Hand-over note after the visit to the machining cell builder

The customer builds cells for small and medium machining shops and sells them from a catalogue. He wants a machine tending arm on a floor track: a six-axis arm that travels between two rows of CNC machines, loading blanks and taking out finished parts. He expects to sell 200 sets a year. It is a middle-priced product. Price counts, but a standstill at night counts more.

**Work**
- 20 kg at the tool face, gripper included, with its centre up to 120 mm in front of that face and 100 mm off its axis.
- Chucks on both sides, 1.1 m above the floor and up to 1.6 m from the arm's line of travel. The gripper must be able to face along the aisle there.
- 4 m of working travel, and 3 m in 4 s.
- Positions repeated within ±0.2 mm.
- A first gripper for round blanks of 20 to 35 mm and up to 3 kg.

**Site**
- The track may take 7 m by 900 mm of floor. Shop floors are uneven.
- Everything goes up in a goods lift, so no piece may be longer than 2.2 m. The whole set may weigh 1.2 t.
- Supply is 200 V three-phase, about 1 kW on average, and air at 6 bar. The controller has its own cabinet and isn't part of this job.
- Chips and coolant are everywhere. The wrist goes inside the machines and must meet IP67; the rest of the arm must meet IP54. Loose lines at the tool have been torn off by machine doors before.
- Two shifts, the second one unattended.

**When things go wrong**
- If power or air fails, no axis may drop and the gripper must keep its part.
- If an axis runs into the end of its travel, the shop wants to change a cheap part and carry on, not wait for a new casting.

Some buyers will later add a second set of lines along the track, so please keep room for it.

# The design

**What 20 kg does at full stretch**

I start at the tool. With its centre 120 mm in front of the flange and 100 mm to the side, and the flange 100 mm from the wrist centre, the load acts 0.24 m from that centre: 196 N × 0.24 m = 47 N m on J4 and J5, and 20 N m on J6.

For reach I take 150 mm from the slewing axis to the shoulder, a 790 mm upper arm, and a forearm whose wrist centre lies 835 mm along and 250 mm above the elbow axis. That puts the wrist centre 1.81 m out. At chuck height, 245 mm above the shoulder, it is still 1.79 m. The gripper may face along the aisle, so I count the wrist centre and not the fingertips.

Stretched level, I estimate 47 kg at 0.35 m from the shoulder, 25 kg at 0.9, 17 kg at 1.4, 6 kg at 1.66 and the load at 1.90 m. Together that is 1.09 kN m on J2. The same sum at the elbow gives 0.40 kN m. A spring balancer would relieve J2, but it needs room behind the shoulder and is one more thing to service. I use larger drives instead:

- J2: 2.5 kW motor, 161:1 cycloidal reducer, 1.10 kN m continuous, 3.0 kN m peak.
- J3: 1.2 kW motor, 141:1, 0.41 kN m continuous, 1.02 kN m peak.
- J1: 2.5 kW motor, 80:24 gear stage and hollow reducer, 122.5:1 overall, 2.3 kN m peak.

J2 and J3 have almost no continuous margin at full stretch, so the brakes must hold the arm during long waits there.

A forked upper arm would be stiffer for its weight, but it would enclose the elbow. I put the arm on one side. Motor and reducer then share one upright wall of the turret, and the elbow can swing beside the upper arm.

**A long track in short pieces**

The 2.2 m limit settles the track. A ball screw for 4 m of travel can't be split. A belt can be coiled, but it stretches and runs among chips. A rack can be joined to any length, so I use a module 3 helical rack.

The beam has three sections of 1,920 mm. Two would be too short for the travel, and four would overrun the 7 m. Each is a 350 × 150 × 8 mm tube on feet 960 mm apart. The moving 390 kg bends one span by FL³/48EI = 3,830 × 960³ / (48 × 206,000 × 31.5 million) = 0.01 mm. A solid machine bed would gain nothing there and would break the 1.2 t limit. Four jack screws at each foot take up the floor, and two anchors hold it down.

Seat bars are welded on and milled afterwards. The right one carries a shoulder for both rail and racks; the left rail is set parallel to the right one. Keys bring the shoulders into line at the joints, and rails and racks bridge them. Each rack is 0.4 mm short, so that a gauge rack sets the pitch.

The 1.8 kW motor with its 10:1 gearbox gives 1.3 kN at up to 1 m/s. At 3 m/s² the carriage needs 390 × 3 = 1.17 kN, and 3 m takes 3.3 s. The four size 30 guide blocks stand on rails 304 mm apart. J2's peak loads each by 3,000 / 0.304 / 2 = 4.9 kN, which is small for this size.

The energy chain lies in a trough between the rails. This leaves the space beyond the rack free, where brackets and a tow arm stand ready for a second chain.

**Lines inside, motors out of the way**

To keep doors from catching the lines, they run through 50 mm bores in J1, J4 and the tool flange. At J2 and J3 they loop outside in sleeves. A hollow reducer in the wrist with such a bore would make the head much wider. I put the J5 and J6 motors in the offset side of the forearm instead. Spur stages and hypoid sets drive past the passage: 75:1 for J5, and 49:1 for J6 through a further bevel pair. This gives 60 N m and 38 N m continuous. J4 has the same motor and 75:1.

Cables that twist need free length. They have 510 mm in J1 and 460 mm in J4. A gland grips them at each of these axes, so no seal has to turn on a cable.

The gripper closes with 500 N a jaw. At a friction of 0.15 it holds 150 N, against 60 N for a 3 kg blank accelerated at 1 g. Check valves shut the air in, a spring keeps the grip, and the control valve stays where it was when power fails.

**What may bend**

J1, J2 and J3 each have a soft S355 stop, screwed and dowelled on. J1's peak puts 2,300 / 0.176 = 13 kN on a tongue 28 mm wide and 31.75 mm deep. With a 69 mm lever that is 218 MPa, so it holds. It bends through at about 345 × 6,223 / 69 = 31 kN and is then replaced. J2's tongue needs an estimated 76 kN, and the castings around it must survive that. Turret and upper arm are therefore ductile iron. The base is cast iron. Elbow, forearm and wrist are A356 aluminium, because their weight hangs far out.

At 200 sets a year, sand casting pays for its patterns and die casting would not. The castings mostly get 1.5° of draft and 3 mm of machining stock. Sheet parts are laser-cut, covers are vacuum-formed ABS, and gears are hobbed and case-hardened. I buy the reducers, motors, guides, hypoid sets and ground bevel pair, since each needs machines that this volume doesn't fill.

**Building and servicing it**

The track is levelled and spliced first, then railed and racked; the guide blocks slide on and take the carriage. Turret, J1 reducer and base are joined on the bench and lowered onto two dowels. J2, upper arm and elbow follow. The wrist is built and shimmed apart. Motors come out without opening the reducers' main joints, though the wrist must come off for those of J5 and J6; grease plugs are reached from outside, and a lubricator oils the rack during the unattended shift.

**Against the note**

- Load: to be tested. By calculation J2 needs 1.09 of 1.10 kN m, J3 0.40 of 0.41, J4 and J5 47 of 60 N m before the wrist's own weight, and J6 20 of 38. The masses are estimates, and J2 has only 1% to spare. The parts must be weighed and the sum redone; above 1.10 kN m, J2 needs a stronger drive.
- Reach: met on both sides, 1.79 m at chuck height.
- Travel: met, 4.59 m between the points where the limit switches open. 3 m in 3.3 s: met by calculation.
- Floor: met, 6.03 m by 813 mm, with the chain's loop past the end plate at the end of travel. Longest piece: met, 1.92 m. Mass: not shown. The track as drawn comes to about 0.80 t; with an estimated 250 kg for the arm, 120 kg for the carriage and 3 kg for the gripper that makes 1.17 t. All parts have to be added up, and the track lightened if they pass 1.2 t.
- ±0.2 mm: to be tested. Tooth play in the J1 stage alone allows 0.2 / 80 / 36.75 × 1,811 = 0.12 mm at the wrist. Rack and pinion as drawn add 0.32 mm, and together they exceed the 0.4 mm band. The drive plate must be set closer to the rack, and the remaining play worked out.
- Blanks of 20 to 35 mm: met, as the fingers' 42 mm round seats close by 2 × 12 mm, to 18 mm. 3 kg: missed for long blanks. The grip is strong enough against slipping, but a 35 mm steel blank of that mass is 400 mm long and is held over only 25 mm, so it may tip: its weight and 1 g of acceleration turn it with 60 × 0.19 = 11 N m, and friction resists with 150 × 0.0125 = 1.9 N m at most. The fingers need long V-grooves instead of the round seats; their length has to be worked out, and the gripper's guides must bear it.
- Supply: 200 V and 6 bar met; 1 kW average to be tested.
- IP67 and IP54: to be tested.
- Lines safe from doors: partly met. They run inside J4 and the tool flange, but lie open for about 240 mm between forearm and wrist head. A flexible cover must shield them there. Its clearance has to be worked out and may cost J5 some travel, but not the 90° that the gripper needs to face along the aisle.
- Unattended shift: to be tested. The life of the tool lines, which twist by up to 470° in 970 mm, has to be worked out with their makers.
- Power or air failure: every motor has a brake; holding is to be tested.
- Cheap repair after an overrun: to be tested on J1 to J3, where the stops should bend through before the castings break. On the track, two 700 J buffers face 236 J at 10% overspeed and 195 J of drive push. Missed on J4 to J6, which have only the controller's limits. J5 needs a replaceable stop that acts before 137°, where the gripper can touch the wrist housing, and J4 and J6, which turn more than once round, need trailing ones; their sizes have to be worked out from the peak torques and the energy of the 20 kg at full speed.
- Uneven floor: not shown. Each foot can rise 16 mm before its anchors run out of thread; the buyer must be asked how uneven his floors are. Room for a second set of lines: met, with 140 mm shelves for a chain like the present 120 mm one.
- Price: not costed.

Two hazards stay open, and one trade-off remains. Beyond 145° of J2 the arm can meet the floor or equipment on the carriage. With the forearm hanging down the gripper meets the floor even at 73°, as the elbow is then 855 + 790 × cos 73° = 1,086 mm up and the fingertips, 226 mm past the wrist centre, reach 1,090 mm below it; longer fingers or a blank meet it sooner. Beyond about 137° of J5 the gripper can touch the wrist housing at some angles of J6. The controller must keep both zones clear; they have to be worked out and set before release. And the wide passage takes the place of the standard pilot, so every tool needs an adapter.

The model that follows doesn't yet have the new fingers, the line cover or the stops for J4 to J6. I won't release it for production until all three are in.

design.py (build123d, millimetres) builds the pieces and their assembly, and ends with product, the parts list, where each made piece names the folder of its shop programs. Its other words: bodies: what moves as one, the first standing still; joins: how the copies of a body hold; joints: a tree, each at 0 in the pose drawn; stops: copies that meet at the end of a range; loops: pins that close a linkage; couples: gears, screws, belts and cables; order: each copy with the way it comes from, and how far; show: about six seconds of the product at work; stands: false if it is held, hung or bolted down; mounted: what a wall, door or bench holds; limp: a chain's hinge; yearly: how many are made in a year; spec: the ratings, loads, sizes and flows of such a product; drives: what moves each axis; tools: tool points with their payload; harnesses: wires and cables with their ends, holds and runs, cut to length. Part 1 of 6:

FILE: design.py
"""Rail-mounted machine tending arm: a 20 kg hollow-wrist six-axis arm on a rack-driven floor track."""

import functools
import math
from bisect import bisect
from collections import namedtuple
from itertools import accumulate

from build123d import *


# ---------------------------------------------------------------- kinds of feature
X, Y, Z = Vector(1, 0, 0), Vector(0, 1, 0), Vector(0, 0, 1)
Thread = namedtuple("Thread", "pitch drill clear head key sink")  # ISO 261, ISO 273 and ISO 4762
METRIC = {3: Thread(0.5, 2.5, 3.4, 5.5, 2.5, 6.5), 4: Thread(0.7, 3.3, 4.5, 7, 3, 7.5), 5: Thread(0.8, 4.2, 5.5, 8.5, 4, 9.5),
    6: Thread(1, 5, 6.6, 10, 5, 11),
          8: Thread(1.25, 6.8, 9, 13, 6, 15), 10: Thread(1.5, 8.5, 11, 16, 8, 18), 12: Thread(1.75, 10.2, 13.5, 18, 10, 20),
          16: Thread(2, 14, 17.5, 24, 14, 28)}
Bolts = namedtuple("Bolts", "points way size length grip")  # points lie on the tapped face; way leads to the heads, which bear grip further on
Drilled = namedtuple("Drilled", "points way d depth size tap kind", defaults=(0, 0, "drill"))  # from points, against way; kind: drill, flat, ream or bore
Seat = namedtuple("Seat", "points way d height inner lead island", defaults=(0, 0, 0))  # a round pocket from its floor; inner is open already; lead: chamfer of a fit; island stays
Flat = namedtuple("Flat", "points way w h height walled", defaults=(False,))  # a milled face, by its middle; walled if the cutter must stay inside it
Slot = namedtuple("Slot", "points way w height")  # a keyway between two points on its floor
Motor = namedtuple("Motor", "frame pilot spigot circle bolt flange stator brake cap shaft collar reach key")
Reducer = namedtuple("Reducer", "od body circle count bolt carrier out_circle out_count out_bolt flange length wall motor")
Bearing = namedtuple("Bearing", "bore od width")
Gear = namedtuple("Gear", "module teeth z0 z1 helix", defaults=(0,))
Groove = namedtuple("Groove", "start width d")  # turned into the outside
Stop = namedtuple("Stop", "joint radius angle face t foot tongue bolts pins bumper")  # a T of plate on a face about a joint's axis; x runs along its foot
Bumper = namedtuple("Bumper", "d length stud stud_length")
Gland = namedtuple("Gland", "thread length across height bore")
Round = namedtuple("Round", "outside bore")  # both sides of a turned section, as (radius, z)


def on(point, way):
    """The plane through a point that faces one of the six ways."""
    return Plane(point, x_dir=Y if abs(way.X) > 0.5 else X, z_dir=way)


def at(point, way=Z):
    return on(point, way).location


def ring(z, d, count, first=0):
    return [Vector(d / 2, 0, z).rotate(Axis.Z, first + 360 * k / count) for k in range(count)]


def grid(xs, ys, zs):
    return [Vector(x, y, z) for x in xs for y in ys for z in zs]


def both(half, middle=0):
    return middle - half, middle + half


def row(pitch, count):
    return [pitch * (k - (count - 1) / 2) for k in range(count)]


def oblong(w, h, r, u=0, v=0):
    return [(u + i * w / 2, v + j * h / 2, r) for i, j in ((-1, -1), (1, -1), (1, 1), (-1, 1))]


def mirrored(corners):
    """A symmetric outline from its right half."""
    return corners + [(-u, *rest) for u, *rest in corners[::-1]]


def spot(place, *point):
    return (place * Pos(Vector(*point))).position


def heading(place, way):
    return spot(place, way) - place.position


def carried(place, *features):
    """Features that were sized in the frame at place."""
    return [f._replace(points=[spot(place, p) for p in f.points], way=heading(place, f.way)) for f in features]


def tapped(bolts, through=0):
    thread = METRIC[bolts.size]
    tap = through or math.ceil(bolts.length - bolts.grip + 1.5 * thread.pitch)
    return Drilled(bolts.points, bolts.way, thread.drill, through or tap + math.ceil(2.5 * thread.pitch), bolts.size, tap)


def cleared(bolts, top=None, bottom=0):
    top = bolts.grip if top is None else top
    return Drilled([p + bolts.way * top for p in bolts.points], bolts.way, METRIC[bolts.size].clear, top - bottom)


def from_behind(hole):
    """A through hole, drilled from its other end."""
    return hole._replace(points=[p - hole.way * hole.depth for p in hole.points], way=-hole.way, depth=hole.depth + 1)


def sunk(bolts, depth):
    return Drilled([p + bolts.way * (bolts.grip + depth) for p in bolts.points], bolts.way, METRIC[bolts.size].sink, depth, kind="flat")


def seat(floor, mouth, d, inner=0, lead=0):
    """A round pocket on the z axis."""
    return Seat([Z * floor], Z if mouth > floor else -Z, d, abs(mouth - floor), inner, lead)


def reamed(pins, through=0):
    """The undersize holes that dowels are pressed into; they stand out by their grip."""
    return Drilled(pins.points, pins.way, pins.size - (0.03 if pins.size > 6 else 0.02), through or pins.length - pins.grip + 2,
        kind="ream")


def pinned(pins, top, bottom=0):
    return Drilled([p + pins.way * top for p in pins.points], pins.way, pins.size + 0.03, top - bottom + 1, kind="ream")


def clamp_bolts(place, bore, engaged=8):
    """A cable clamp stands on its place, with the cable along x."""
    return carried(place, Bolts(grid([0], both(bore / 2 + 8), [0]), Z, 5, clamp_height(bore) + engaged, clamp_height(bore)))[0]


def clamp_height(bore):
    return 5 * math.ceil((bore + 8) / 5) + 2


def end_bolt(z, way, washer):
    """The screw whose washer draws a wheel onto the shaft that ends just short of z."""
    size = int(washer.bore - 0.1)
    return Bolts([Z * z - way * 0.5], way, size, {4: 10, 5: 12, 6: 16, 8: 20, 12: 30}[size], washer.width + 0.5)


def stepped(steps, side):
    """One side of a turned section from (z, d, z, d, ... z), with each outer corner chamfered; side: 1 outside, -1 in the bore."""
    zs, radii, points = steps[::2], [d / 2 for d in steps[1::2]], []
    for k, r in enumerate(radii):
        rises = [side * (r - radii[j]) if 0 <= j < len(radii) else 9 for j in (k - 1, k + 1)]
        first, last = (min(LEAD, rise) if r else 0 for rise in rises)
        points += [(r - side * first, zs[k]), (r, zs[k] + first)] if first > 0 else [(r, zs[k])]
        points += [(r, zs[k + 1] - last), (r - side * last, zs[k + 1])] if last > 0 else [(r, zs[k + 1])]
    return list(dict.fromkeys(points))


def turned(outside, bore=None):
    return Round(stepped(outside, 1), stepped(bore or (outside[0], 0, outside[-1]), -1))


def coned(section, *ends):
    """The ends (-1 or 1 along z) of a shaft that pass through a seal's lip get a cone in place of the chamfer."""
    side = section.outside
    for way in ends:
        (_, z), (r, _), *rest = side[::-way]
        side = [(r - SEAL_LEAD[0], z), (r, z - way * SEAL_LEAD[1]), *rest][::-way]
    return section._replace(outside=side)


def plug_at(point, way):
    return Bolts([Vector(point)], way, 10, 8, 0)


def port_recess(point, way):
    """For the O-ring round a grease way that crosses a joint face."""
    return Drilled([point], way, 13.5, GROOVE, kind="flat")


def earth_at(point, way=Z):
    """A screw over a ring terminal, on bare metal."""
    return Bolts([Vector(point)], way, 4, 6, 1.3)


def pitch_radius(gear):
    return gear.module * gear.teeth / 2 / math.cos(math.radians(gear.helix))


def motor_bolts(motor, engaged):
    return Bolts(ring(0, motor.circle, 4, 45), Z, motor.bolt, motor.flange + engaged, motor.flange)


def case_bolts(unit):
    return Bolts(ring(0, unit.circle, unit.count, 180 / unit.count), Z, unit.bolt, unit.flange + 2 * unit.bolt, unit.flange)


def output_bolts(unit):
    return Bolts(ring(unit.length + PILOT, unit.out_circle, unit.out_count), Z, unit.out_bolt, HUB_WALL + 15, HUB_WALL)


# ---------------------------------------------------------------- axes and pose
MOUNT = 330  # floor to the arm's mounting face
SHOULDER_X, SHOULDER_Z, UPPER_ARM, ELBOW_OFFSET, FOREARM, FLANGE = 150, 525, 790, 250, 835, 100
POSE = {"J1": 74, "J2": -37, "J3": -91, "J4": -86, "J5": 112, "J6": -35}  # J3 is counted against the upper arm
LIMITS = {"J1": (-170, 170), "J2": (-100, 160), "J3": (-95, 185), "J4": (-200, 200), "J5": (-140, 140), "J6": (-270, 270)}  # with tool lines through the wrist
# Past 145 degrees of J2 the arm can meet the floor or what stands on the carriage; zones in the controller keep it clear.
# Link frames: x forward, y to the arm's left, z up when all axes stand at zero.
BASE = Pos(0, 0, MOUNT) * Rot(0, 0, 90)
TURRET = BASE * Rot(0, 0, POSE["J1"])
ARM = TURRET * Pos(SHOULDER_X, 0, SHOULDER_Z) * Rot(0, POSE["J2"], 0)
ELBOW = ARM * Pos(0, 0, UPPER_ARM) * Rot(0, -POSE["J3"], 0)
FORE = ELBOW * Pos(0, 0, ELBOW_OFFSET) * Rot(POSE["J4"], 0, 0)
WRIST = FORE * Pos(FOREARM, 0, 0)
HEAD = WRIST * Rot(0, -POSE["J5"], 0)
# Frames with z along a joint's axis, in which its round pieces are sized.
ACROSS, ALONG = at((0, 0, 0), -Y), at((0, 0, 0), X)
J2_AXIS, J3_AXIS, J4_AXIS = Pos(SHOULDER_X, 0, SHOULDER_Z) * ACROSS, Pos(0, 0, UPPER_ARM) * ACROSS, Pos(0, 0, ELBOW_OFFSET) * ALONG
TOOL = HEAD * ALONG * Rot(0, 0, POSE["J6"])

# ---------------------------------------------------------------- shop sizes
STOCK, DRAFT, LEAD, PILOT = 3, 1.5, 0.5, 4  # machining stock, draft, lead-in chamfer, depth of a pilot
PLAY, BIG_PLAY = 0.04, 0.07  # off a spigot's diameter; off a large one, or one with an O-ring
NIP, SHIM = 0.15, 0.3  # the gap that lets a clamp ring press on a bearing; the middle size of the shims that set the hypoid and bevel gears' backlash
SEAL_PILOT, SEAL_LEAD = 3, (1.9, 5.2)  # the rim that centres a seal's carrier; depth and length of the 20 degree cone of DIN 3760
CUTTER_R = 8  # inside corners of milled faces
SHEET, THIN = 3.04, 1.9  # steel gauges
WIDE_BEND = 2  # inside radius, in thicknesses, for S355 and for plate
GASKET_SHEET, GASKET = 1, 0.8  # free and squeezed
SHELL, FORM_DRAFT = 2.5, 3  # the formed covers
PRESSURE, BACKLASH = math.radians(20), 0.05  # spur teeth; each is thinner by this share of its module

# ---------------------------------------------------------------- bought units
BIG_MOTOR = Motor(130, 110, 5, 145, 8, 12, 135, 178, 212, 24, 10, 50, 8)
TRACK_MOTOR = BIG_MOTOR._replace(stator=105, brake=146, cap=182)
MID_MOTOR = Motor(90, 80, 5, 100, 6, 9, 115, 152, 182, 16, 8, 40, 5)
SMALL_MOTOR = Motor(60, 50, 5, 70, 5, 8.5, 78, 108, 132, 11, 6, 26, 4)
BIG_MOTOR_BOLTS, MID_MOTOR_BOLTS, SMALL_MOTOR_BOLTS = motor_bolts(BIG_MOTOR, 13), motor_bolts(MID_MOTOR, 11), motor_bolts(SMALL_MOTOR, 7.5)
KEY_HEIGHT, KEY_PROUD, KEY_DEPTH = {4: 4, 5: 5, 8: 7, 10: 8, 12: 8}, {4: 1.5, 5: 2, 8: 3, 12: 3}, {4: 1.8, 5: 2.3, 8: 3.3, 12: 3.3}  # DIN 6885, by width
SMALL_WASHER, BEVEL_WASHER, BIG_WASHER, TRACK_WASHER = Bearing(4.3, 16, 1.5), Bearing(5.3, 25, 1.5), Bearing(8.4, 35, 3), Bearing(13, 54, 4)
TRACK_CONTACT, PANEL_CONTACT = Bearing(6.4, 11, 0.7), Bearing(5.3, 10, 0.6)  # serrated washers, which bite through the paint and bond the sheet to earth
CHAIN_BUNDLES, J1_BUNDLE, ARM_BUNDLE, J4_BUNDLE, LEAD_BUNDLE = (26, 21), 19, 15.5, 12, 9  # bores of the cable clamps
J1_GLAND, J4_GLAND, GLAND_PITCH, GLAND_GRIP = Gland(32, 8, 36, 28, J1_BUNDLE), Gland(25, 6, 29, 22, J4_BUNDLE), 1.5, 12  # threads of EN 60423
NUTS = {5: (8, 4.7), 16: (24, 14.8)}  # ISO 4032: across flats, height
TIE_BOLT, TIE_H = Bolts([Y * 11], Z, 4, 10, 3), 6  # a mount for a cable tie, with the cable along x
J2_REDUCER = Reducer(220, 186, 203, 16, 8, 160, 128, 12, 10, 29, 80, 44, BIG_MOTOR)
J3_REDUCER = Reducer(160, 132, 146, 12, 6, 112, 84, 10, 8, 23, 70, 54, MID_MOTOR)
CASE_PILOT, INPUT_D, CORD = 8, 40, 2  # a reducer's spigot, its input gear, and the O-rings' cord
GROOVE, RECESS = 0.8 * CORD, 2.65  # depth and width of an O-ring's groove
GREASE_WAY = 8  # grease passes a reducer along its three cranks, and leaves by a hole in the output face
J1_RATIO, J2_RATIO, J3_RATIO, J4_HYPOID, J5_HYPOID, J6_HYPOID, TRACK_RATIO = 36.75, 161, 141, 45, 45, 24, 10
J4_BEARING, WRIST_BEARING = Bearing(80, 120, 16), Bearing(70, 86, 8)  # crossed rollers
PINION_BEARING, BEVEL_BEARING = Bearing(15, 35, 11), Bearing(17, 30, 7)  # 7202 B, for 2.2 kN of hypoid thrust at rated torque, and 7903
NEEDLE_BEARING, WHEEL_WASHER = Bearing(22, 30, 16), Bearing(6.4, 22, 4)  # NK 22/16 behind the heads of the long pinions; the washer that holds the thrust
PINION_TUBE, BEVEL_TUBE = (21, 2.8), (21, 1.8)  # diameter and wall: sleeves between their inner rings take the end screw's force, and set the preload
J4_SHIM, J5_SHIM, J6_SHIM = (Bearing(size.bore + 0.2, od, SHIM)
    for size, od in ((J4_BEARING, 92), (WRIST_BEARING, 75), (BEVEL_BEARING, 21)))
J1_SEAL, J4_SEAL, WRIST_SEAL, TUBE_SEAL = Bearing(60, 80, 8), Bearing(90, 110, 12), Bearing(75, 85, 5), Bearing(55, 63, 5)
PASSAGE, LAND_D = 50, 49  # bore for the lines through J1, J4 and J6; the hole for the forearm's grommet

# ---------------------------------------------------------------- base and J1
FOOT, FOOT_T, BASE_TOP, BASE_WALL = 343, 22, 225, 13
BASE_OUTLINE = [(-150, -140, 50), (160, -140, 62), (160, 140, 62), (-150, 140, 50)]
BASE_CEILING, ARCH_W, ARCH_H, RELIEF_W, RELIEF_H = 200, 160, 30, 200, 6
PANEL_X, PANEL_Z, PANEL_W, PANEL_H, WINDOW_W, WINDOW_H = -156, 118, 200, 166, 160, 126
J1_CASE_D, J1_CARRIER_D, J1_PILOT_D, J1_CASE_Z, TURRET_Z = 285, 190, 220, 233, 295
J1_BORE, TUBE_FLANGE, TUBE_STEP, TUBE_TOP, PANEL_T = 66, 96, 244, 366, 4.76
BASE_BOLTS = Bolts(grid(both(145), both(145), [0]), Z, 16, 40, FOOT_T)
J1_CARRIER_BOLTS = Bolts(ring(BASE_TOP, 150, 9), -Z, 12, 40, BASE_TOP - BASE_CEILING)
J1_CASE_BOLTS = Bolts(ring(TURRET_Z, 258, 12, 15), -Z, 10, 65, 50)
TUBE_BOLTS = Bolts(ring(BASE_CEILING, 80, 4, 45), -Z, 5, 16, 6)
PANEL_COLUMNS, PAD_STOCK = row(60, 4), 8  # the pads for the panel and the stop lose their draft on the mill
PANEL_BOLTS = Bolts(grid([PANEL_X], PANEL_COLUMNS, both(73, PANEL_Z)) + grid([PANEL_X], PANEL_COLUMNS[::3], [PANEL_Z]), -X, 5, 16,
    PANEL_T + GASKET + PANEL_CONTACT.width)
BASE_PINS = Bolts([Vector(114, 158, 0) * side for side in (-1, 1)], Z, 10, 24, 10)
# One dowel places the base by a reamed hole; the other clocks it by a slot that points at that hole
SLOT_PLAY, SLOT_RUN, SLOT_DEPTH = 0.05, 1, BASE_PINS.grip + 2  # across the slot; along it, each way
BASE_PIN_HOLE = from_behind(pinned(BASE_PINS._replace(points=BASE_PINS.points[:1]), FOOT_T + STOCK))
BASE_PIN_SLOT = Slot([p + p.normalized() * run + Z * SLOT_DEPTH for p in BASE_PINS.points[1:] for run in both(SLOT_RUN)], -Z,
    BASE_PINS.size + SLOT_PLAY, SLOT_DEPTH)
BASE_HOLDING = Drilled(grid(both(70), both(158), [FOOT_T + STOCK]), Z, 9, FOOT_T + 2 * STOCK)  # holds the casting on the mill
FLOOR_Z, FLOOR_D, FLOOR_HOLE, FLOOR_RIM = 39, 247, 226, 12  # a gasketed plate above the arch closes the room of the plugs and the board
FLOOR_BOLTS = Bolts(ring(FLOOR_Z, 237, 12, 15), -Z, 4, 12, SHEET + GASKET)
DRAIN = 5
FLOOR_DRAINS = Drilled(ring(FLOOR_Z, 200, 4, 45), Z, DRAIN, 2 * SHEET)
# Spent grease leaves under one of the reducer's cranks, and runs through the ceiling to a plug on the right side
J1_CRANK, OUTLET_Z = Vector(72, 0, BASE_TOP).rotate(Axis.Z, 260), 210
J1_OUTLET = plug_at((J1_CRANK.X, -129, OUTLET_Z), -Y)
STOP_R, STOP_W, STOP_T, STOP_FOOT, STOP_Z, STOP_TOP, DOG_W = 160, 28, 31.75, 84, (76, 186), 280, 24
J1_STOP_BOLTS = Bolts(grid([STOP_R], both(27), (96, 166)), X, 12, 55, STOP_T)
J1_STOP_PINS = Bolts(grid([STOP_R], [0], (96, 166)), X, 16, 50, 26)
STOP_HOLDING = Drilled([p + X * PAD_STOCK for p in J1_STOP_BOLTS.points], X, 9, 48)  # drilled on through, to hold the casting on its side
STOP_FACE = Flat([Vector(STOP_R, 0, (STOP_Z[0] + BASE_TOP) / 2)], X, STOP_FOOT + 42, BASE_TOP - STOP_Z[0] + 8, PAD_STOCK, True)
BASE_CUTS = [
    Flat([Z * 0], -Z, FOOT + 10, FOOT + 10, STOCK), seat(BASE_CEILING, BASE_CEILING - STOCK, 186, 50), cleared(J1_CARRIER_BOLTS),
    tapped(TUBE_BOLTS), seat(FLOOR_Z, FLOOR_Z - STOCK, FLOOR_D + 2, FLOOR_HOLE - 10), tapped(FLOOR_BOLTS, FLOOR_RIM),
    seat(BASE_TOP + PILOT, BASE_TOP + PILOT + STOCK, 226, 50), seat(BASE_TOP, BASE_TOP + PILOT, J1_CARRIER_D, 50, LEAD),
    seat(BASE_TOP + 1, BASE_CEILING, J1_BORE, 50, 1), sunk(BASE_BOLTS, STOCK), BASE_PIN_HOLE, BASE_PIN_SLOT,
    Flat([Vector(PANEL_X, 0, PANEL_Z + 4)], -X, PANEL_W + 36, PANEL_H + 22, PAD_STOCK, True),
    port_recess(J1_CRANK, Z), Drilled([J1_CRANK], Z, GREASE_WAY, BASE_TOP - OUTLET_Z), sunk(J1_OUTLET, 7),
    tapped(J1_OUTLET)._replace(depth=round(J1_CRANK.Y - J1_OUTLET.points[0].Y) + 2, tap=15)]
BASE_JIG_HOLES = [cleared(BASE_BOLTS), tapped(PANEL_BOLTS), tapped(J1_STOP_BOLTS), reamed(J1_STOP_PINS)]
CABLE_TUBE = coned(turned((BASE_CEILING - TUBE_BOLTS.grip, TUBE_FLANGE, BASE_CEILING, J1_BORE - BIG_PLAY, TUBE_STEP, J1_SEAL.bore - PLAY, TUBE_TOP),
    (BASE_CEILING - TUBE_BOLTS.grip, PASSAGE, TUBE_TOP)), 1)
TUBE_GROOVE = Groove(TUBE_STEP - 10, RECESS, J1_BORE - 2 * GROOVE)
J1_STOP = mirrored([(STOP_FOOT / 2, STOP_Z[0], 6), (STOP_FOOT / 2, STOP_Z[1], 6), (STOP_W / 2, STOP_Z[1], 14), (STOP_W / 2, STOP_TOP, 3)])
# The upper dowel places the stop by a reamed hole; the lower stands in a drilled one, so that any stop fits any base
LOWER_PIN_HOLE, UPPER_PIN_HOLE = (pinned(J1_STOP_PINS._replace(points=[p]), STOP_T) for p in J1_STOP_PINS.points)
STOP_PIN_DRILL = 16.27  # 41/64 inch
J1_STOP_HOLES = [cleared(J1_STOP_BOLTS), UPPER_PIN_HOLE, LOWER_PIN_HOLE._replace(d=STOP_PIN_DRILL, kind="drill")]

# The connector panel, sized from its outer face: x to the arm's left, y down, z outward.
PANEL_AT = at((PANEL_X - GASKET - PANEL_T, 0, PANEL_Z), -X)
CONNECTOR_AT, BATTERY_AT = Pos(14, -30), Pos(18, 36)
CONNECTOR_W, CONNECTOR_H, CONNECTOR_OUT, CONNECTOR_IN, HOOD_OUT, HOOD_GLANDS = 120, 44, 26, 12, 100, grid(both(26), [40], [76])  # size 24 B
CONNECTOR_BOLTS = Bolts(grid(both(65), both(16), [0]), Z, 4, 8, 4)
BATTERY_BOLTS, BATTERY_SOCKET = Bolts(grid(both(46), [0], [0]), Z, 4, 25, 20.5), Vector(34, -8, -PANEL_T - 3)
BOARD_W, BOARD_H, BOARD_R, BOARD_T, SPACER_H = 112, 42, 2, 1.6, 6
BOARD_AT = Pos(-16, 39, -PANEL_T - SPACER_H) * Rot(0, 180, 0)
ENCODER_PINS = ("+5V", "BACKUP", "D{}+", "GND", "SCREEN", "D{}-")
TRUNK_PINS = ["+24V", *(f"D{k}+" for k in range(1, 7)), "SCREEN", "GND", *(f"D{k}-" for k in range(1, 7)), "GND"]
BOARD_BOLTS = Bolts(grid(both(51), both(16), [-SPACER_H]), Z, 3, 12, SPACER_H + BOARD_T)
PANEL_BRACKET, PANEL_BRACKET_Y = [(-77, -PANEL_T - SHEET / 2), (-46, -PANEL_T - SHEET / 2), (-46, -108)], (-42, 14)
PANEL_BRACKET_BOLTS, PANEL_EARTH = Bolts(grid([-68], both(18, -14), [-PANEL_T]), -Z, 4, 8, SHEET), earth_at((62, 4, -PANEL_T), -Z)
BASE_CLAMP = Plane((-46 + SHEET / 2, -14, -92), x_dir=-Z, z_dir=X).location
PANEL_HOLES = [tapped(bolts, PANEL_T) for bolts in (
    *carried(CONNECTOR_AT, CONNECTOR_BOLTS), *carried(BATTERY_AT, BATTERY_BOLTS), *carried(BOARD_AT, BOARD_BOLTS), PANEL_BRACKET_BOLTS,
    PANEL_EARTH)]

# ---------------------------------------------------------------- turret and J2
CENTRE_GEAR, J1_PINION = Gear(2, 80, 320, 338), Gear(2, 24, -BIG_MOTOR.reach, -30)
J1_CENTRES = pitch_radius(CENTRE_GEAR) + pitch_radius(J1_PINION)
DECK, CHEEK = 370, 2  # the J1 motor's seat; the seats of the J2 and J3 motors, left of the middle plane
TURRET_PROFILE = [(0, 286), (163, 286), (165, 332, 10), (112, 362, 20), (0, 366)]
TURRET_WALL = [(44, 300, 8), (160, 300, 20), (264, 440, 70), (264, 638, 90), (36, 638, 90)]
TURRET_DECK = [(-124, 306, 10), (60, 306, 10), (60, DECK + 6, 8), (-124, DECK + 6, 8)]
TURRET_HUMP = [(-74, 304, 22), (74, 304, 22), (74, DECK + 7, 12), (-74, DECK + 7, 12)]
TURRET_LUG = [(-196, 309, 10), (-120, 309, 10), (-120, 366, 10), (-196, 366, 16)]
LUG_Z, GEAR_ROOM_D, GEAR_ROOM_TOP, J1_SEAL_Z = 313, 176, 345, 354
J1_MOTOR_AT, J2_MOTOR_AT = Pos(0, J1_CENTRES, DECK) * Rot(0, 0, 90), at((SHOULDER_X, CHEEK, SHOULDER_Z), Y) * Rot(0, 0, 90)
J2_REDUCER_AT = J2_AXIS * Pos(0, 0, J2_REDUCER.wall - CHEEK)
CENTRE_GEAR_BOLTS, CENTRE_GEAR_BORE = Bolts(ring(CENTRE_GEAR.z0, 96, 6), Z, 6, 20, 11), 76
DOG_X, DOG_T, DOG_HEAD, DOG_H = -170, 38.1, 84, 55
DOG_BOLTS, DOG_PINS = Bolts(grid([DOG_X], both(30), [LUG_Z]), -Z, 12, 40, 18), Bolts([Vector(DOG_X, 0, LUG_Z)], -Z, 16, 36, 12)
J1_DOG = mirrored([(DOG_W / 2, -DOG_H, 3), (DOG_W / 2, -DOG_BOLTS.grip, 8), (DOG_HEAD / 2, -DOG_BOLTS.grip, 2), (DOG_HEAD / 2, 0)])
J1_DOG_HOLES = [from_behind(cleared(DOG_BOLTS)), Drilled(DOG_PINS.points, Z, DOG_PINS.size + 0.03, DOG_PINS.grip + 1, kind="ream")]
CABLE_SHIELD = [(-84, DECK + SHEET / 2), (-54, DECK + SHEET / 2), (-54, 590), (-8, 590)]
CABLE_SHIELD_SIDE = [(-50, DECK - 1), (18, DECK - 1), (18, 600), (-66, 600), (-66, 574), (-108, 535, 30), (-108, 408, 14), (-50, 396)]
CABLE_SHIELD_BOLTS = Bolts(grid((-38, 0), [-74], [DECK]), Z, 6, 12, SHEET)
# A pipe, pressed into the turret from below, covers the cable tube and carries the gland that holds the lines on the axis
PIPE_SEAT, PIPE_COLLAR, PIPE_NECK, PIPE_TOP = 70, J1_SEAL_Z + 3, DECK + 8, 500
STAND_PIPE = turned((J1_SEAL_Z, J1_SEAL.od - 1, PIPE_COLLAR, PIPE_SEAT + 0.06, PIPE_NECK, 42, PIPE_TOP),
    (J1_SEAL_Z, J1_SEAL.bore + 3, TUBE_TOP + 6, 36, PIPE_TOP - 10, J1_GLAND.thread, PIPE_TOP))
J1_CLAMP, J2_CLAMP = at((-80, -54 + SHEET / 2, 500), Y) * Rot(0, 0, -70), Pos(-90, -88, DECK) * Rot(0, 0, -65)
J2_LEAD_CLAMP = at((84, CHEEK, 412), Y)
SHOULDER_COVER_BOLTS = Bolts([Vector(x, CHEEK, z) for x, z in ((243, 450), (243, 560), (185, 386), (176, 627))], Y, 5, 12, SHELL)
# A lug on the upper arm meets a bumper squarely, just past each end of J2 and J3. Drive and weight press on it with 30 and 15 kN at most;
# the tongue yields at 50 and 20 kN, bends through in a crash at 76 and 29 kN, and is then replaced. Screws and dowels spread that in the casting
J2_STOP = Stop("J2", 134, 240, 36, 38.1, (-102, 54), 28, Bolts(grid(both(38), [0], [0]), Z, 16, 50, 26),
    Bolts(grid((-90, -64), [0], [0]), Z, 16, 50, 24), Bumper(40, 25, 10, 12))
J3_STOP = Stop("J3", 98, 48, 52, 31.75, both(36), 16, Bolts(grid(both(24), [0], [0]), Z, 10, 50, 22),
    Bolts([Z * 0], Z, 16, 60, 14), Bumper(30, 15, 8, 7))
OVERRUN, BUMPER_Z, TONGUE_TOP = 1.5, 101, 119  # degrees; along the joint's axis
# Grease goes in on the motor's side of each reducer, and out beyond its output
J1_INLET = plug_at((0, 172, 342), Y)
J2_INLET = plug_at((SHOULDER_X, -22, 636), Z)


def stop_place(stop):
    return Rot(0, 0, stop.angle - 90) * Pos(0, stop.radius, stop.face)


def stop_seat(stop, height):
    return carried(stop_place(stop), Slot(grid(stop.foot, [0], [0]), Z, math.ceil(stop.t) + 4, height), tapped(stop.bolts), reamed(stop.pins))


def stop_outline(stop, stock):
    (left, right), foot, half, top = stop.foot, stop.bolts.grip, stop.tongue / 2, TONGUE_TOP - stop.face
    return [(left, -stock), (right, -stock), (right, foot, 3), *mirrored([(half, foot, round(half / 3)), (half, top, 3)]), (left, foot, 3)]


def bumper_studs(stop):
    return [Bolts([way * stop.tongue / 2 + Z * (BUMPER_Z - stop.face)], way, stop.bumper.stud, stop.bumper.stud_length, 0) for way in (X, -X)]


def stop_holes(stop):
    """For screws and dowels, from the seat; and for both bumpers, through the tongue."""
    reach = stop.pins.grip + 1 if stop.pins.grip < stop.bolts.grip - 6 else stop.bolts.grip + 1
    return [from_behind(cleared(stop.bolts)), Drilled(stop.pins.points, -Z, stop.pins.size + 0.03, reach, kind="ream"),
        tapped(bumper_studs(stop)[0], stop.tongue)]


def motor_face(motor):
    return Flat([Z * 0], Z, motor.frame + 10, motor.frame + 10, STOCK, True)


def motor_seat(motor, inner):
    """The recess of the O-ring that the motor's flange squeezes, and the pilot bore under it."""
    return [seat(-GROOVE, 0, motor.pilot + 2 * RECESS, inner), seat(-motor.spigot - 2, -GROOVE, motor.pilot, inner, 0.3)]


def reducer_seat(unit, inner):
    return [seat(0, STOCK, unit.od + 16, inner), seat(-CASE_PILOT - 1, 0, unit.body, inner, 1), tapped(case_bolts(unit))]


def race_seat(floor, top, d, inner):
    """For a crossed roller bearing, with the recess of the O-ring that its clamp ring squeezes."""
    step = top - math.copysign(GROOVE, top - floor)
    return [seat(step, top, d + 2 * RECESS, inner), seat(floor, step, d, inner, 0.3)]


def ports(plugs, *depths):
    """A spot face, and each plug's tapped hole, drilled on into the room behind it."""
    return [cut for plug, depth in zip(plugs, depths) for cut in (sunk(plug, 6), tapped(plug)._replace(depth=depth, tap=15))]


TURRET_HOLDING = Drilled([J1_CASE_BOLTS.points[k] for k in (5, 8, 10)], -Z, METRIC[J1_CASE_BOLTS.size].drill, 66)  # drilled on through, to hold the casting on the mill
TRANSPORT_BOLTS = Bolts(grid(both(86), [129], [328]), Y, 10, 16, 0)  # for the transport brackets
TURRET_CUTS = [
    seat(TURRET_Z, TURRET_Z - 9, 336, 170), seat(TURRET_Z + CASE_PILOT + 1, TURRET_Z, J1_PILOT_D, 170, 1), tapped(J1_CASE_BOLTS),
    Flat([Vector(-180, 0, LUG_Z)], -Z, 62, DOG_HEAD + 18, LUG_Z - TURRET_Z, True), tapped(DOG_BOLTS), reamed(DOG_PINS),
    *carried(J2_MOTOR_AT, motor_face(BIG_MOTOR), *motor_seat(BIG_MOTOR, 90), tapped(BIG_MOTOR_BOLTS)), tapped(SHOULDER_COVER_BOLTS),
    tapped(clamp_bolts(J2_LEAD_CLAMP, LEAD_BUNDLE)),
    *carried(J2_REDUCER_AT, *reducer_seat(J2_REDUCER, 160)),
    *carried(J2_AXIS, *stop_seat(J2_STOP, 7)),
    Flat([Vector(0, 106, DECK)], Z, 170, 160, 8, True), Flat([Vector(-58, -40, DECK)], Z, 156, 170, 8, True), tapped(CABLE_SHIELD_BOLTS),
    tapped(clamp_bolts(J2_CLAMP, ARM_BUNDLE)),
    *carried(J1_MOTOR_AT, *motor_seat(BIG_MOTOR, 0), seat(-63, -7, 58), tapped(BIG_MOTOR_BOLTS)),
    seat(PIPE_COLLAR, GEAR_ROOM_TOP, J1_SEAL.od, 60, LEAD), seat(PIPE_NECK + 1, PIPE_COLLAR, PIPE_SEAT, 60, LEAD),
    *ports([J1_INLET, J2_INLET], 42, 64),
    sunk(TRANSPORT_BOLTS, 18), tapped(TRANSPORT_BOLTS)]

CENTRE_GEAR_BLANK = turned((CENTRE_GEAR.z0, CENTRE_GEAR.module * (CENTRE_GEAR.teeth + 2), CENTRE_GEAR.z1),
    (CENTRE_GEAR.z0, CENTRE_GEAR_BORE, CENTRE_GEAR.z1))
CENTRE_GEAR_CUTS = [sunk(CENTRE_GEAR_BOLTS, 7), cleared(CENTRE_GEAR_BOLTS)]


def pinion_blank(gear, hub, end, bore):
    return turned((gear.z0, round(2 * (pitch_radius(gear) + gear.module), 2), gear.z1, hub, end), (gear.z0, bore, end))


J1_PINION_BLANK, J1_PINION_BOLT = pinion_blank(J1_PINION, 40, -BIG_MOTOR.collar, BIG_MOTOR.shaft), end_bolt(J1_PINION.z0, -Z, BIG_WASHER)

# The cover over the J1 and J2 motors, and its raised panel.
SHOULDER_COVER = [(-92, 384, 30), (150, 384, 60), (234, 412, 40), (234, 606, 40), (40, 646, 90), (-92, 646, 30)]
SHOULDER_PANEL = [(-60, 404, 44), (217, 424, 48), (217, 594, 48), (-60, 610, 44)]
SHOULDER_FLANGE = [(-96, 380, 34), (150, 366, 60), (251, 399, 40), (251, 624, 58), (60, 650, 90), (-96, 650, 34)]
SHOULDER_COVER_H, SHOULDER_PANEL_H = 192, 226
SHOULDER_COVER_CUTS = [from_behind(cleared(SHOULDER_COVER_BOLTS)), Flat([Vector(0, 80, DECK + 27)], -Z, 150, 186, 28, True)]

# ---------------------------------------------------------------- upper arm and J3
ARM_FACE, ARM_PARTING, ARM_WALL, HUB_WALL = -122, -160, 7, 20
ARM_PLANE = Plane((0, 0, 0), x_dir=Z, z_dir=Y)
ARM_ROWS = [(x, -half, half, outer, inner, 5, ARM_PARTING) for x, half, outer, inner in (
    (-112, 112, -210, -125), (15, 111, -210, -125), (90, 97, -208, -125), (170, 77, -204, -126), (250, 66, -201, -127),
    (450, 63, -199, -127),
    (640, 63, -197, -127), (720, 74, -194, -125), (780, 82, -192, -125), (872, 82, -192, -125))]
ARM_ROOM = [(x, -half, half, outer, inner, 5, ARM_PARTING) for x, half, outer, inner in (
    (116, 83, -205, -126), (170, 77, -204, -126), (250, 66, -201, -127), (450, 63, -199, -127), (640, 63, -197, -127),
    (700, 68, -195, -126))]
BUNGS, BUNG_Y = (50, 36, 20), -126
ARM_HOLES = [(-14, 196, BUNGS[0]), (-4, 272, BUNGS[1]), (0, 436, BUNGS[1]), (0, 600, BUNGS[1]), (36, 198, BUNGS[2])]  # x, z, diameter: they carry the core
Hub = namedtuple("Hub", "place unit boss recess top")
ARM_HUBS = [Hub(ACROSS, J2_REDUCER, 190, 158, 212), Hub(J3_AXIS, J3_REDUCER, 140, 110, 194)]
COLUMN_D, ISLAND = 26, 50  # a column leads the spent grease through a hub's recess, to a plug in the middle of its cap
ARM_PAD, ARM_PAD_W, ARM_PAD_Z = -205, 84, (160, 640)  # the harness lies on this


ARM_CLAMPS = [Plane((0, ARM_PAD, z), x_dir=Z, z_dir=-Y).location for z in (186, 614)]
ARM_DUCT = [(side * x, y) for side in (-1, 1) for x, y in ((40, ARM_PAD - THIN / 2), (19, ARM_PAD - THIN / 2), (19, ARM_PAD - 32))[::-side]]
ARM_HOLDING = Drilled([Vector(x, ARM_PAD, z) for x, z, _ in ARM_HOLES[1:4]], -Y, 9, 24)  # holds the casting on the mill
ARM_DUCT_Z = (206, 594)
ARM_DUCT_BOLTS = Bolts(grid(both(32), [ARM_PAD], (226, 574)), -Y, 5, 8, THIN)


def cap_bolts(hub):
    return Bolts(ring(hub.top, (hub.boss + hub.recess) / 2, 4, 45), Z, 5, 12, SHEET)


def hub_outlet(hub):
    return plug_at(Z * hub.top, Z)


def hub_cuts(hub):
    face = -ARM_FACE + PILOT
    floor, half = face + HUB_WALL, (hub.top - face) / 2 + 1
    return carried(hub.place, seat(-ARM_FACE, -ARM_FACE - STOCK, hub.boss + 8),
        seat(-ARM_FACE + PILOT, -ARM_FACE, hub.unit.carrier, 0, LEAD),
                   seat(hub.top, hub.top + STOCK, hub.boss + 8, hub.recess - 10), seat(floor, floor + STOCK, hub.recess - 8)._replace(island=ISLAND),
                   seat(hub.top, hub.top + STOCK, COLUMN_D + 8), tapped(hub_outlet(hub))._replace(depth=half, tap=15),
                   port_recess(Z * face, -Z), Drilled([Z * face], -Z, GREASE_WAY, half),
                   *carried(Pos(0, 0, -ARM_FACE - hub.unit.length), cleared(output_bolts(hub.unit))), tapped(cap_bolts(hub)))


ARM_CUTS = [*hub_cuts(ARM_HUBS[0]), *hub_cuts(ARM_HUBS[1]),
    *[tapped(bolts, 18) for bolts in (ARM_DUCT_BOLTS, *(clamp_bolts(place, ARM_BUNDLE) for place in ARM_CLAMPS))]]

# ---------------------------------------------------------------- the spur stage and pinion cartridge of J4, J5 and J6
# Sized from the gearbox's face, z inward.
MOTOR_PINION, SPUR_WHEEL = Gear(1, 24, -SMALL_MOTOR.reach, -14), Gear(1, 40, 7, 18)
SPUR_CENTRES = pitch_radius(MOTOR_PINION) + pitch_radius(SPUR_WHEEL)
MOTOR_PLATE, SPUR_POCKET, CARTRIDGE_Z, CARTRIDGE_END, NEEDLE_END = 8, 25, 24, 50, 116
HYPOID_OFFSET, HYPOID_D, HYPOID_GAP, J4_HEAD, WRIST_HEAD = 25, 17, 0.2, (60, 80), (129, 146)
J4_CARTRIDGE_D, J4_CARTRIDGE_FLANGE, J4_CARTRIDGE_SEAT, WRIST_CARTRIDGE_D = 42, 58, 29, 47
J4_CARTRIDGE_BOLTS = Bolts(ring(J4_CARTRIDGE_SEAT, 50, 6, 30), -Z, 4, 16, J4_CARTRIDGE_SEAT - CARTRIDGE_Z)
WRIST_CARTRIDGE_BOLTS = Bolts(ring(CARTRIDGE_END, 41, 6, 30), -Z, 3, 35, CARTRIDGE_END - CARTRIDGE_Z)
PINION_SLEEVE = CARTRIDGE_Z + PINION_BEARING.width, CARTRIDGE_END - PINION_BEARING.width
CARTRIDGE_BORE = (CARTRIDGE_Z, PINION_BEARING.od, PINION_SLEEVE[0], 30, PINION_SLEEVE[1], PINION_BEARING.od, CARTRIDGE_END)  # the pair stands back to back
J4_CARTRIDGE = turned((CARTRIDGE_Z, J4_CARTRIDGE_FLANGE, J4_CARTRIDGE_SEAT, J4_CARTRIDGE_D - PLAY, CARTRIDGE_END), CARTRIDGE_BORE)
WRIST_CARTRIDGE = turned((CARTRIDGE_Z, WRIST_CARTRIDGE_D - PLAY, CARTRIDGE_END), CARTRIDGE_BORE)
NEEDLE_START, NEEDLE_WAY, SPACER_FLANGE = NEEDLE_END - NEEDLE_BEARING.width, 31, 2
NEEDLE_SEAT = NEEDLE_BEARING.od - 0.04  # S7, which stays tight when the aluminium is 50 K warmer
NEEDLE_SPACER = turned((CARTRIDGE_END, PINION_BEARING.od - 0.2, CARTRIDGE_END + SPACER_FLANGE - NIP, NEEDLE_WAY - 0.1, NEEDLE_START - NIP),
    (CARTRIDGE_END, 26, NEEDLE_START - NIP))  # between the cartridge and the needle bearing's ring, which so can't walk out
WHEEL_WEB = SPUR_WHEEL.z0 + WHEEL_WASHER.width
MOTOR_PINION_BLANK = pinion_blank(MOTOR_PINION, 20, -SMALL_MOTOR.collar, SMALL_MOTOR.shaft)
SPUR_WHEEL_BLANK = turned((SPUR_WHEEL.z0, SPUR_WHEEL.module * (SPUR_WHEEL.teeth + 2), SPUR_WHEEL.z1, 23, CARTRIDGE_Z),
    (SPUR_WHEEL.z0, WHEEL_WASHER.od + 2, WHEEL_WEB, PINION_BEARING.bore, CARTRIDGE_Z))
MOTOR_PINION_BOLT, WHEEL_BOLT = end_bolt(MOTOR_PINION.z0, -Z, SMALL_WASHER), end_bolt(WHEEL_WEB, -Z, WHEEL_WASHER)
WHEEL_KEY = Slot(grid([PINION_BEARING.bore / 2 - 3], [0], both(2.5, 18)), X, 5, 3)


def plate_seat(motor_at):
    return carried(motor_at, motor_seat(SMALL_MOTOR, 40)[0], seat(-MOTOR_PLATE - 1, -GROOVE, SMALL_MOTOR.pilot, 40, 0.3),
        tapped(SMALL_MOTOR_BOLTS, MOTOR_PLATE))


def pinion_pocket(motor_at):
    return carried(motor_at, seat(-MOTOR_PLATE - SPUR_POCKET, -MOTOR_PLATE, 30))


def j4_stage_cuts(stage, motor_at):
    return carried(stage, seat(J4_CARTRIDGE_SEAT, 0, J4_CARTRIDGE_FLANGE + 1), seat(J4_HEAD[0] + 3, J4_CARTRIDGE_SEAT, J4_CARTRIDGE_D, 0, LEAD),
        tapped(J4_CARTRIDGE_BOLTS)) + pinion_pocket(motor_at)


def wrist_stage_cuts(stage, motor_at):
    return carried(stage, seat(CARTRIDGE_END, 0, WRIST_CARTRIDGE_D, 20, LEAD), tapped(WRIST_CARTRIDGE_BOLTS),
        seat(CARTRIDGE_END + SPACER_FLANGE, CARTRIDGE_END, PINION_BEARING.od, 20),
        *(Drilled([Z * CARTRIDGE_END], -Z, d, end - CARTRIDGE_END, kind=kind)
            for d, end, kind in ((NEEDLE_WAY, NEEDLE_START, "flat"), (NEEDLE_SEAT, NEEDLE_END, "bore")))) + pinion_pocket(motor_at)


# ---------------------------------------------------------------- elbow housing and J4
ELBOW_COVER = [(-92, -126, 50), (70, -126, 46), (70, 26, 50), (12, 84, 40), (-92, 84, 40)]
ELBOW_FLANGE = [(-96, -130, 22), (86, -130, 40), (86, 32, 50), (18, 100, 40), (-96, 100, 40)]
ELBOW_COVER_H = 194
ELBOW_BEAM = [(-50, 20, 10), (60, -44, 20), (90, 10, 20), (90, 109, 6), (-50, 109, 8)]
# Neck and haunch are one full-width web, which cradles the J4 lid; the motor plate's face runs out into a cast fillet.
ELBOW_NECK, NECK_HALF = [(22, 104, 7), (76, 50, 7), (99, 50, 7), (99, 122.5, 5), (110, 122.5, 3), (115, 117, 7), (215, 117, 8), (215, 160, 14),
    (200, 215, 10), (88, 215, 6), (57, 160, 30), (57, 104, 8)], 62
J4_PLANE = Plane((0, 0, ELBOW_OFFSET), x_dir=X, z_dir=Y)
J4_BACK, J4_FRONT, NECK_Z, J4_PINION_X, ELBOW_TOP, VALVE_Z = 90, 224, 122, 160, 105, 344
J4_ROWS = [(x, -half, half, -half, half, n, 0)
    for x, half, n in ((82, 91, 2.6), (150, 91, 2.6), (185, 90, 2.6), (205, 84, 2.3), (232, 75, 2))]
J4_ROOM_D, J4_LID_PILOT, J4_LID_T, J4_NOSE_D, J4_NOSE_END = 150, 156, 6, 146, 240
J4_BEARING_X, J4_FACE = J4_FRONT - J4_BEARING.width, J4_FRONT - SEAL_PILOT  # the bearing stands proud, and centres the nose
J4_RING_FACE, J4_RING_WEB, SPINDLE_STEP, SPINDLE_BACK = J4_PINION_X + HYPOID_D / 2 + HYPOID_GAP, 190, 202, 88.5
FOREARM_ROOT = 243
J3_MOTOR_AT, J3_REDUCER_AT = at((0, CHEEK, 0), Y) * Rot(0, 0, 90), ACROSS * Pos(0, 0, J3_REDUCER.wall - CHEEK)
J4_STAGE = Pos(J4_PINION_X, HYPOID_OFFSET, NECK_Z) * Rot(0, 0, -90)  # a stage's x points at its motor
MOTOR_IN_STAGE = Pos(SPUR_CENTRES, 0, -MOTOR_PLATE) * Rot(0, 180, 0)
J4_MOTOR_AT = J4_STAGE * MOTOR_IN_STAGE
J4_PLATE_BOLTS = Bolts(grid((121, 203), both(34), [NECK_Z]), -Z, 5, 20, MOTOR_PLATE)
J4_PLATE_PINS = Bolts(grid((121, 203), [0], [NECK_Z]), -Z, 5, 14, 6)
J4_PLATE, J4_COVER, J4_COVER_Z = oblong(112, 2 * NECK_HALF, 8, 162), oblong(108, 96, 16, 162), -54
J4_COVER_BOLTS = Bolts(grid(both(32, 162), both(55), [NECK_Z - MOTOR_PLATE]), -Z, 5, 10, SHELL)
J4_COVER_CUTS = [from_behind(cleared(J4_COVER_BOLTS)), Flat([Vector(162, -33, 39)], -Y, 44, 170, 30, True)]
J4_COVER_WALL = Pos(0, J4_COVER[2][1], NECK_Z - MOTOR_PLATE) * Rot(-FORM_DRAFT, 0, 0)  # the left one, with a plugged sight hole and a vent
J4_COVER_HOLES = carried(J4_COVER_WALL, *(Drilled([Vector(x, 0, z)], Y, d, SHELL + 1) for x, z, d in ((136, -22, 16), (132, -68, 8))))
J4_PLATE_CUTS = [*plate_seat(J4_MOTOR_AT), tapped(J4_COVER_BOLTS, MOTOR_PLATE), cleared(J4_PLATE_BOLTS), pinned(J4_PLATE_PINS, MOTOR_PLATE)]
GUARD, GUARD_X = [(-42, ELBOW_TOP + SHEET / 2), (0, ELBOW_TOP + SHEET / 2), (0, 218), (-42, 218)], (-44, 52)  # the grey sheet that carries the wrist's cables
GUARD_BOLTS, GUARD_HOLE = Bolts(grid((14, 42), [-24], [ELBOW_TOP]), Z, 5, 12, SHEET), Drilled([Vector(-18, SHEET, 138)], Y, 30, 2 * SHEET,
    kind="flat")

GUARD_NOTCH = GUARD_HOLE._replace(points=[Vector(54, SHEET, 172)], d=28)
J3_CLAMP, J4_CLAMP = at((164, -NECK_HALF, 146), -Y), at((9, -SHEET / 2, 184), -Y) * Rot(0, 0, 68)
VALVE_AT, VALVE_BOLTS = Pos(132, 0, VALVE_Z), Bolts(grid(both(30), both(26), [0]), Z, 5, 16, 6)
VALVE_PORTS, VALVE_INLET, VALVE_SOCKET, TOOL_SOCKET = grid([34], both(8), [58]), Vector(-8, -26, 22), Vector(-30, -16, 28), Vector(28, 0, 46)
SIDE_PAD, J4_RIB = Vector(116, 92, 198), oblong(16, 96, 7, 161, 238)
NECK_POCKET, LIFTING_BOLT = [(66, 78, 6), (92, 78, 6), (78, 128, 5), (66, 128, 5)], Bolts([Vector(84, NECK_HALF, 144)], Y, 10, 16, 0)
SIDE_BOLTS = Bolts([SIDE_PAD + Z * z for z in both(38)], Y, 5, 10, SHEET)
ELBOW_TIE = at((126, -SIDE_PAD.Y, ELBOW_OFFSET), -Y) * Rot(0, 0, -90)
J4_LID_BOLTS = Bolts(ring(J4_BACK, 168, 8, 22.5), -Z, 5, 16, J4_LID_T)
J4_NOSE_BOLTS = Bolts(ring(J4_FACE, 134, 8, 22.5), Z, 5, 20, 10)
J4_RING_BOLTS = Bolts(ring(SPINDLE_STEP, 69, 4), -Z, 6, 20, SPINDLE_STEP - J4_RING_WEB)
FOREARM_BOLTS = Bolts([p for first in (30, 60) for p in ring(FOREARM_ROOT + PILOT, 69, 4, first)], -Z, 6, 70,
    FOREARM_ROOT + PILOT - J4_RING_WEB)
ELBOW_COVER_BOLTS = Bolts([Vector(x, CHEEK, z) for x, z in ((78, 10), (-84, -118), (78, -84), (-62, 92))], Y, 5, 12, SHELL)
ELBOW_PLATE = 15
ELBOW_HOLDING = tapped(ELBOW_COVER_BOLTS, ELBOW_PLATE)._replace(points=ELBOW_COVER_BOLTS.points[1:])
ELBOW_COVER_CUTS = [from_behind(cleared(ELBOW_COVER_BOLTS)), Flat([Vector(-22, 20, 76)], Z, 30, 70, 25, True)]
J3_INLET = plug_at((-81, -30, 0), -X)
J3_STOP_PAD = [(14, 78, 6), (74, 22, 6), (98, 53, 6), (98, 72, 6), (40, 102, 6)]  # ties the stop's seat into the reducer's boss
J4_PLUGS = [plug_at(Vector(180, 0, ELBOW_OFFSET + 22) + way * 88, way) for way in (Y, -Y)]
ELBOW_CUTS = [
    *carried(J3_REDUCER_AT, *reducer_seat(J3_REDUCER, 110)), *carried(ACROSS, *stop_seat(J3_STOP, NECK_HALF - J3_STOP.face)),
    *carried(J3_MOTOR_AT, motor_face(MID_MOTOR), *motor_seat(MID_MOTOR, 56), tapped(MID_MOTOR_BOLTS)),
    tapped(ELBOW_COVER_BOLTS)._replace(points=ELBOW_COVER_BOLTS.points[:1]),
    *carried(J4_AXIS, seat(J4_FACE - NIP, J4_FACE + 7, 176, 96), *race_seat(J4_BEARING_X, J4_FACE, J4_BEARING.od, 96),
        seat(J4_BEARING_X - 12, J4_BEARING_X, 108, 96), tapped(J4_NOSE_BOLTS),
             Flat([Vector(0, 36, J4_BACK)], -Z, 200, 124, 16, True), seat(J4_BACK, J4_BACK - 36, 183, 140),
             seat(J4_BACK + PILOT + 3, J4_BACK, J4_LID_PILOT, 140, 1), tapped(J4_LID_BOLTS)),
    Flat([Vector(167, 0, NECK_Z)], -Z, 124, 140, 6, True), *j4_stage_cuts(J4_STAGE, J4_MOTOR_AT), tapped(J4_PLATE_BOLTS),
    reamed(J4_PLATE_PINS), *ports([J3_INLET, *J4_PLUGS], 26, 22, 22),
    *carried(VALVE_AT, Flat([Z * 0], Z, 104, 96, 7, True), tapped(VALVE_BOLTS)), Flat([Vector(-4, -21, ELBOW_TOP)], Z, 116, 72, 7, True),
    tapped(GUARD_BOLTS)]
ELBOW_SIDE_HOLES = [tapped(clamp_bolts(J3_CLAMP, ARM_BUNDLE)), tapped(SIDE_BOLTS), tapped(LIFTING_BOLT), *carried(ELBOW_TIE, tapped(TIE_BOLT))]
J4_LID_GROOVE = Groove(J4_BACK + 2.5, RECESS, J4_LID_PILOT - 2 * GROOVE)
J4_LID_BOSS, J4_LID_SEAL_Z, J4_LID_END = J4_BACK - 11, J4_BACK + 1.5, J4_BACK + 6.5  # the boss carries the gland that holds the lines on the axis
J4_LID = turned((J4_LID_BOSS, 76, J4_BACK - J4_LID_T, 180, J4_BACK, J4_LID_PILOT - BIG_PLAY, J4_LID_END),
    (J4_LID_BOSS, J4_GLAND.thread, SPINDLE_BACK - 1.5, TUBE_SEAL.bore + 3, J4_LID_SEAL_Z, TUBE_SEAL.od, J4_LID_END))
J4_NOSE = turned((J4_FACE, J4_NOSE_D, J4_NOSE_END),
    (J4_FACE, J4_BEARING.od + PLAY, J4_FRONT, 104, J4_NOSE_END - J4_SEAL.width - 1, J4_SEAL.od, J4_NOSE_END))
J4_NOSE_CUTS = [sunk(J4_NOSE_BOLTS, J4_NOSE_END - J4_FACE - J4_NOSE_BOLTS.grip), cleared(J4_NOSE_BOLTS)]
J4_SPINDLE = coned(turned((SPINDLE_BACK, TUBE_SEAL.bore, SPINDLE_STEP, J4_BEARING.bore, J4_FRONT, J4_SEAL.bore - PLAY, FOREARM_ROOT + PILOT),
    (SPINDLE_BACK, PASSAGE, FOREARM_ROOT + PILOT)), -1)
J4_SPINDLE_CUTS = [tapped(J4_RING_BOLTS),
    Drilled(FOREARM_BOLTS.points, Z, METRIC[FOREARM_BOLTS.size].clear, FOREARM_ROOT + PILOT - SPINDLE_STEP)]
LINE_SEAL_GROOVE, LINE_SEAL_BORE = Groove(-6, 6, LAND_D - 0.1), 15  # keeps chips out of the forearm; the sleeved tool lines fill a third of its bore

# ---------------------------------------------------------------- forearm
FOREARM_WALL, FOREARM_END, FOREARM_STEP = 5, 657, 606
FOREARM_ROWS = [(237, -53, 53, -53, 53, 2, 0), (285, -55, 53, -54, 54, 2.2, 0), (330, -80, 52, -60, 60, 3, 0),
    (380, -109, 52, -66, 66, 4, 0), (440, -115, 52, -69, 69, 5, 0),
                (520, -115, 52, -71, 71, 6, 0), (612, -115, 52, -71, 71, 6, 0)]
FOREARM_NOSE = [(560, -112, -16, -68, 68, 9, 0), (620, -116, -13, -71, 71, 10, 0), (663, -123, -11, -73, 73, 12, 0)]
HATCH_X, HATCH_Y, HATCH_W, HATCH_H = 490, -116, 180, 88
HATCH_WINDOW = oblong(HATCH_W - 32, HATCH_H - 30, 12)
HATCH_BOLTS = Bolts(grid([HATCH_X + x for x in row(82, 3)], [HATCH_Y], both(36)), -Y, 4, 12, SHEET + GASKET)
FOREARM_CLAMP = at((528, 32, 0), -Y)
FOREARM_CLAMP_BOLTS = clamp_bolts(FOREARM_CLAMP, LEAD_BUNDLE)._replace(way=Y, length=30, grip=18)
FOREARM_CLAMP_HOLES = carried(FOREARM_CLAMP.inverse(), tapped(FOREARM_CLAMP_BOLTS))
FOREARM_MOUTH = FOREARM_STEP - 4  # the line seal's seat
NOSE_POCKET = Slot(grid((622, 642), [-38], [67]), Z, 14, 7)
FOREARM_DRAINS = [Drilled(NOSE_POCKET.points[1:], Z, DRAIN, 6), Drilled(grid([580], [52], both(30)), Y, DRAIN, 9),
    Drilled([Vector(650, -122, 0)], -Y, DRAIN, 17)]
# On its upper side: a rib, a plug on a round boss, and a small lid over the motors.
FOREARM_RIB = [(x, -46, -34, 0, top, 10, 0) for x, top in ((292, 38), (330, 59), (380, 68), (440, 71))]
TOP_FACE, TOP_RIM = 74, 10.5
TOP_LID_AT, TOP_LID_W, TOP_LID_H, TOP_PLUG = Pos(540, -32, TOP_FACE), 98, 64, plug_at((448, -50, TOP_FACE), Z)
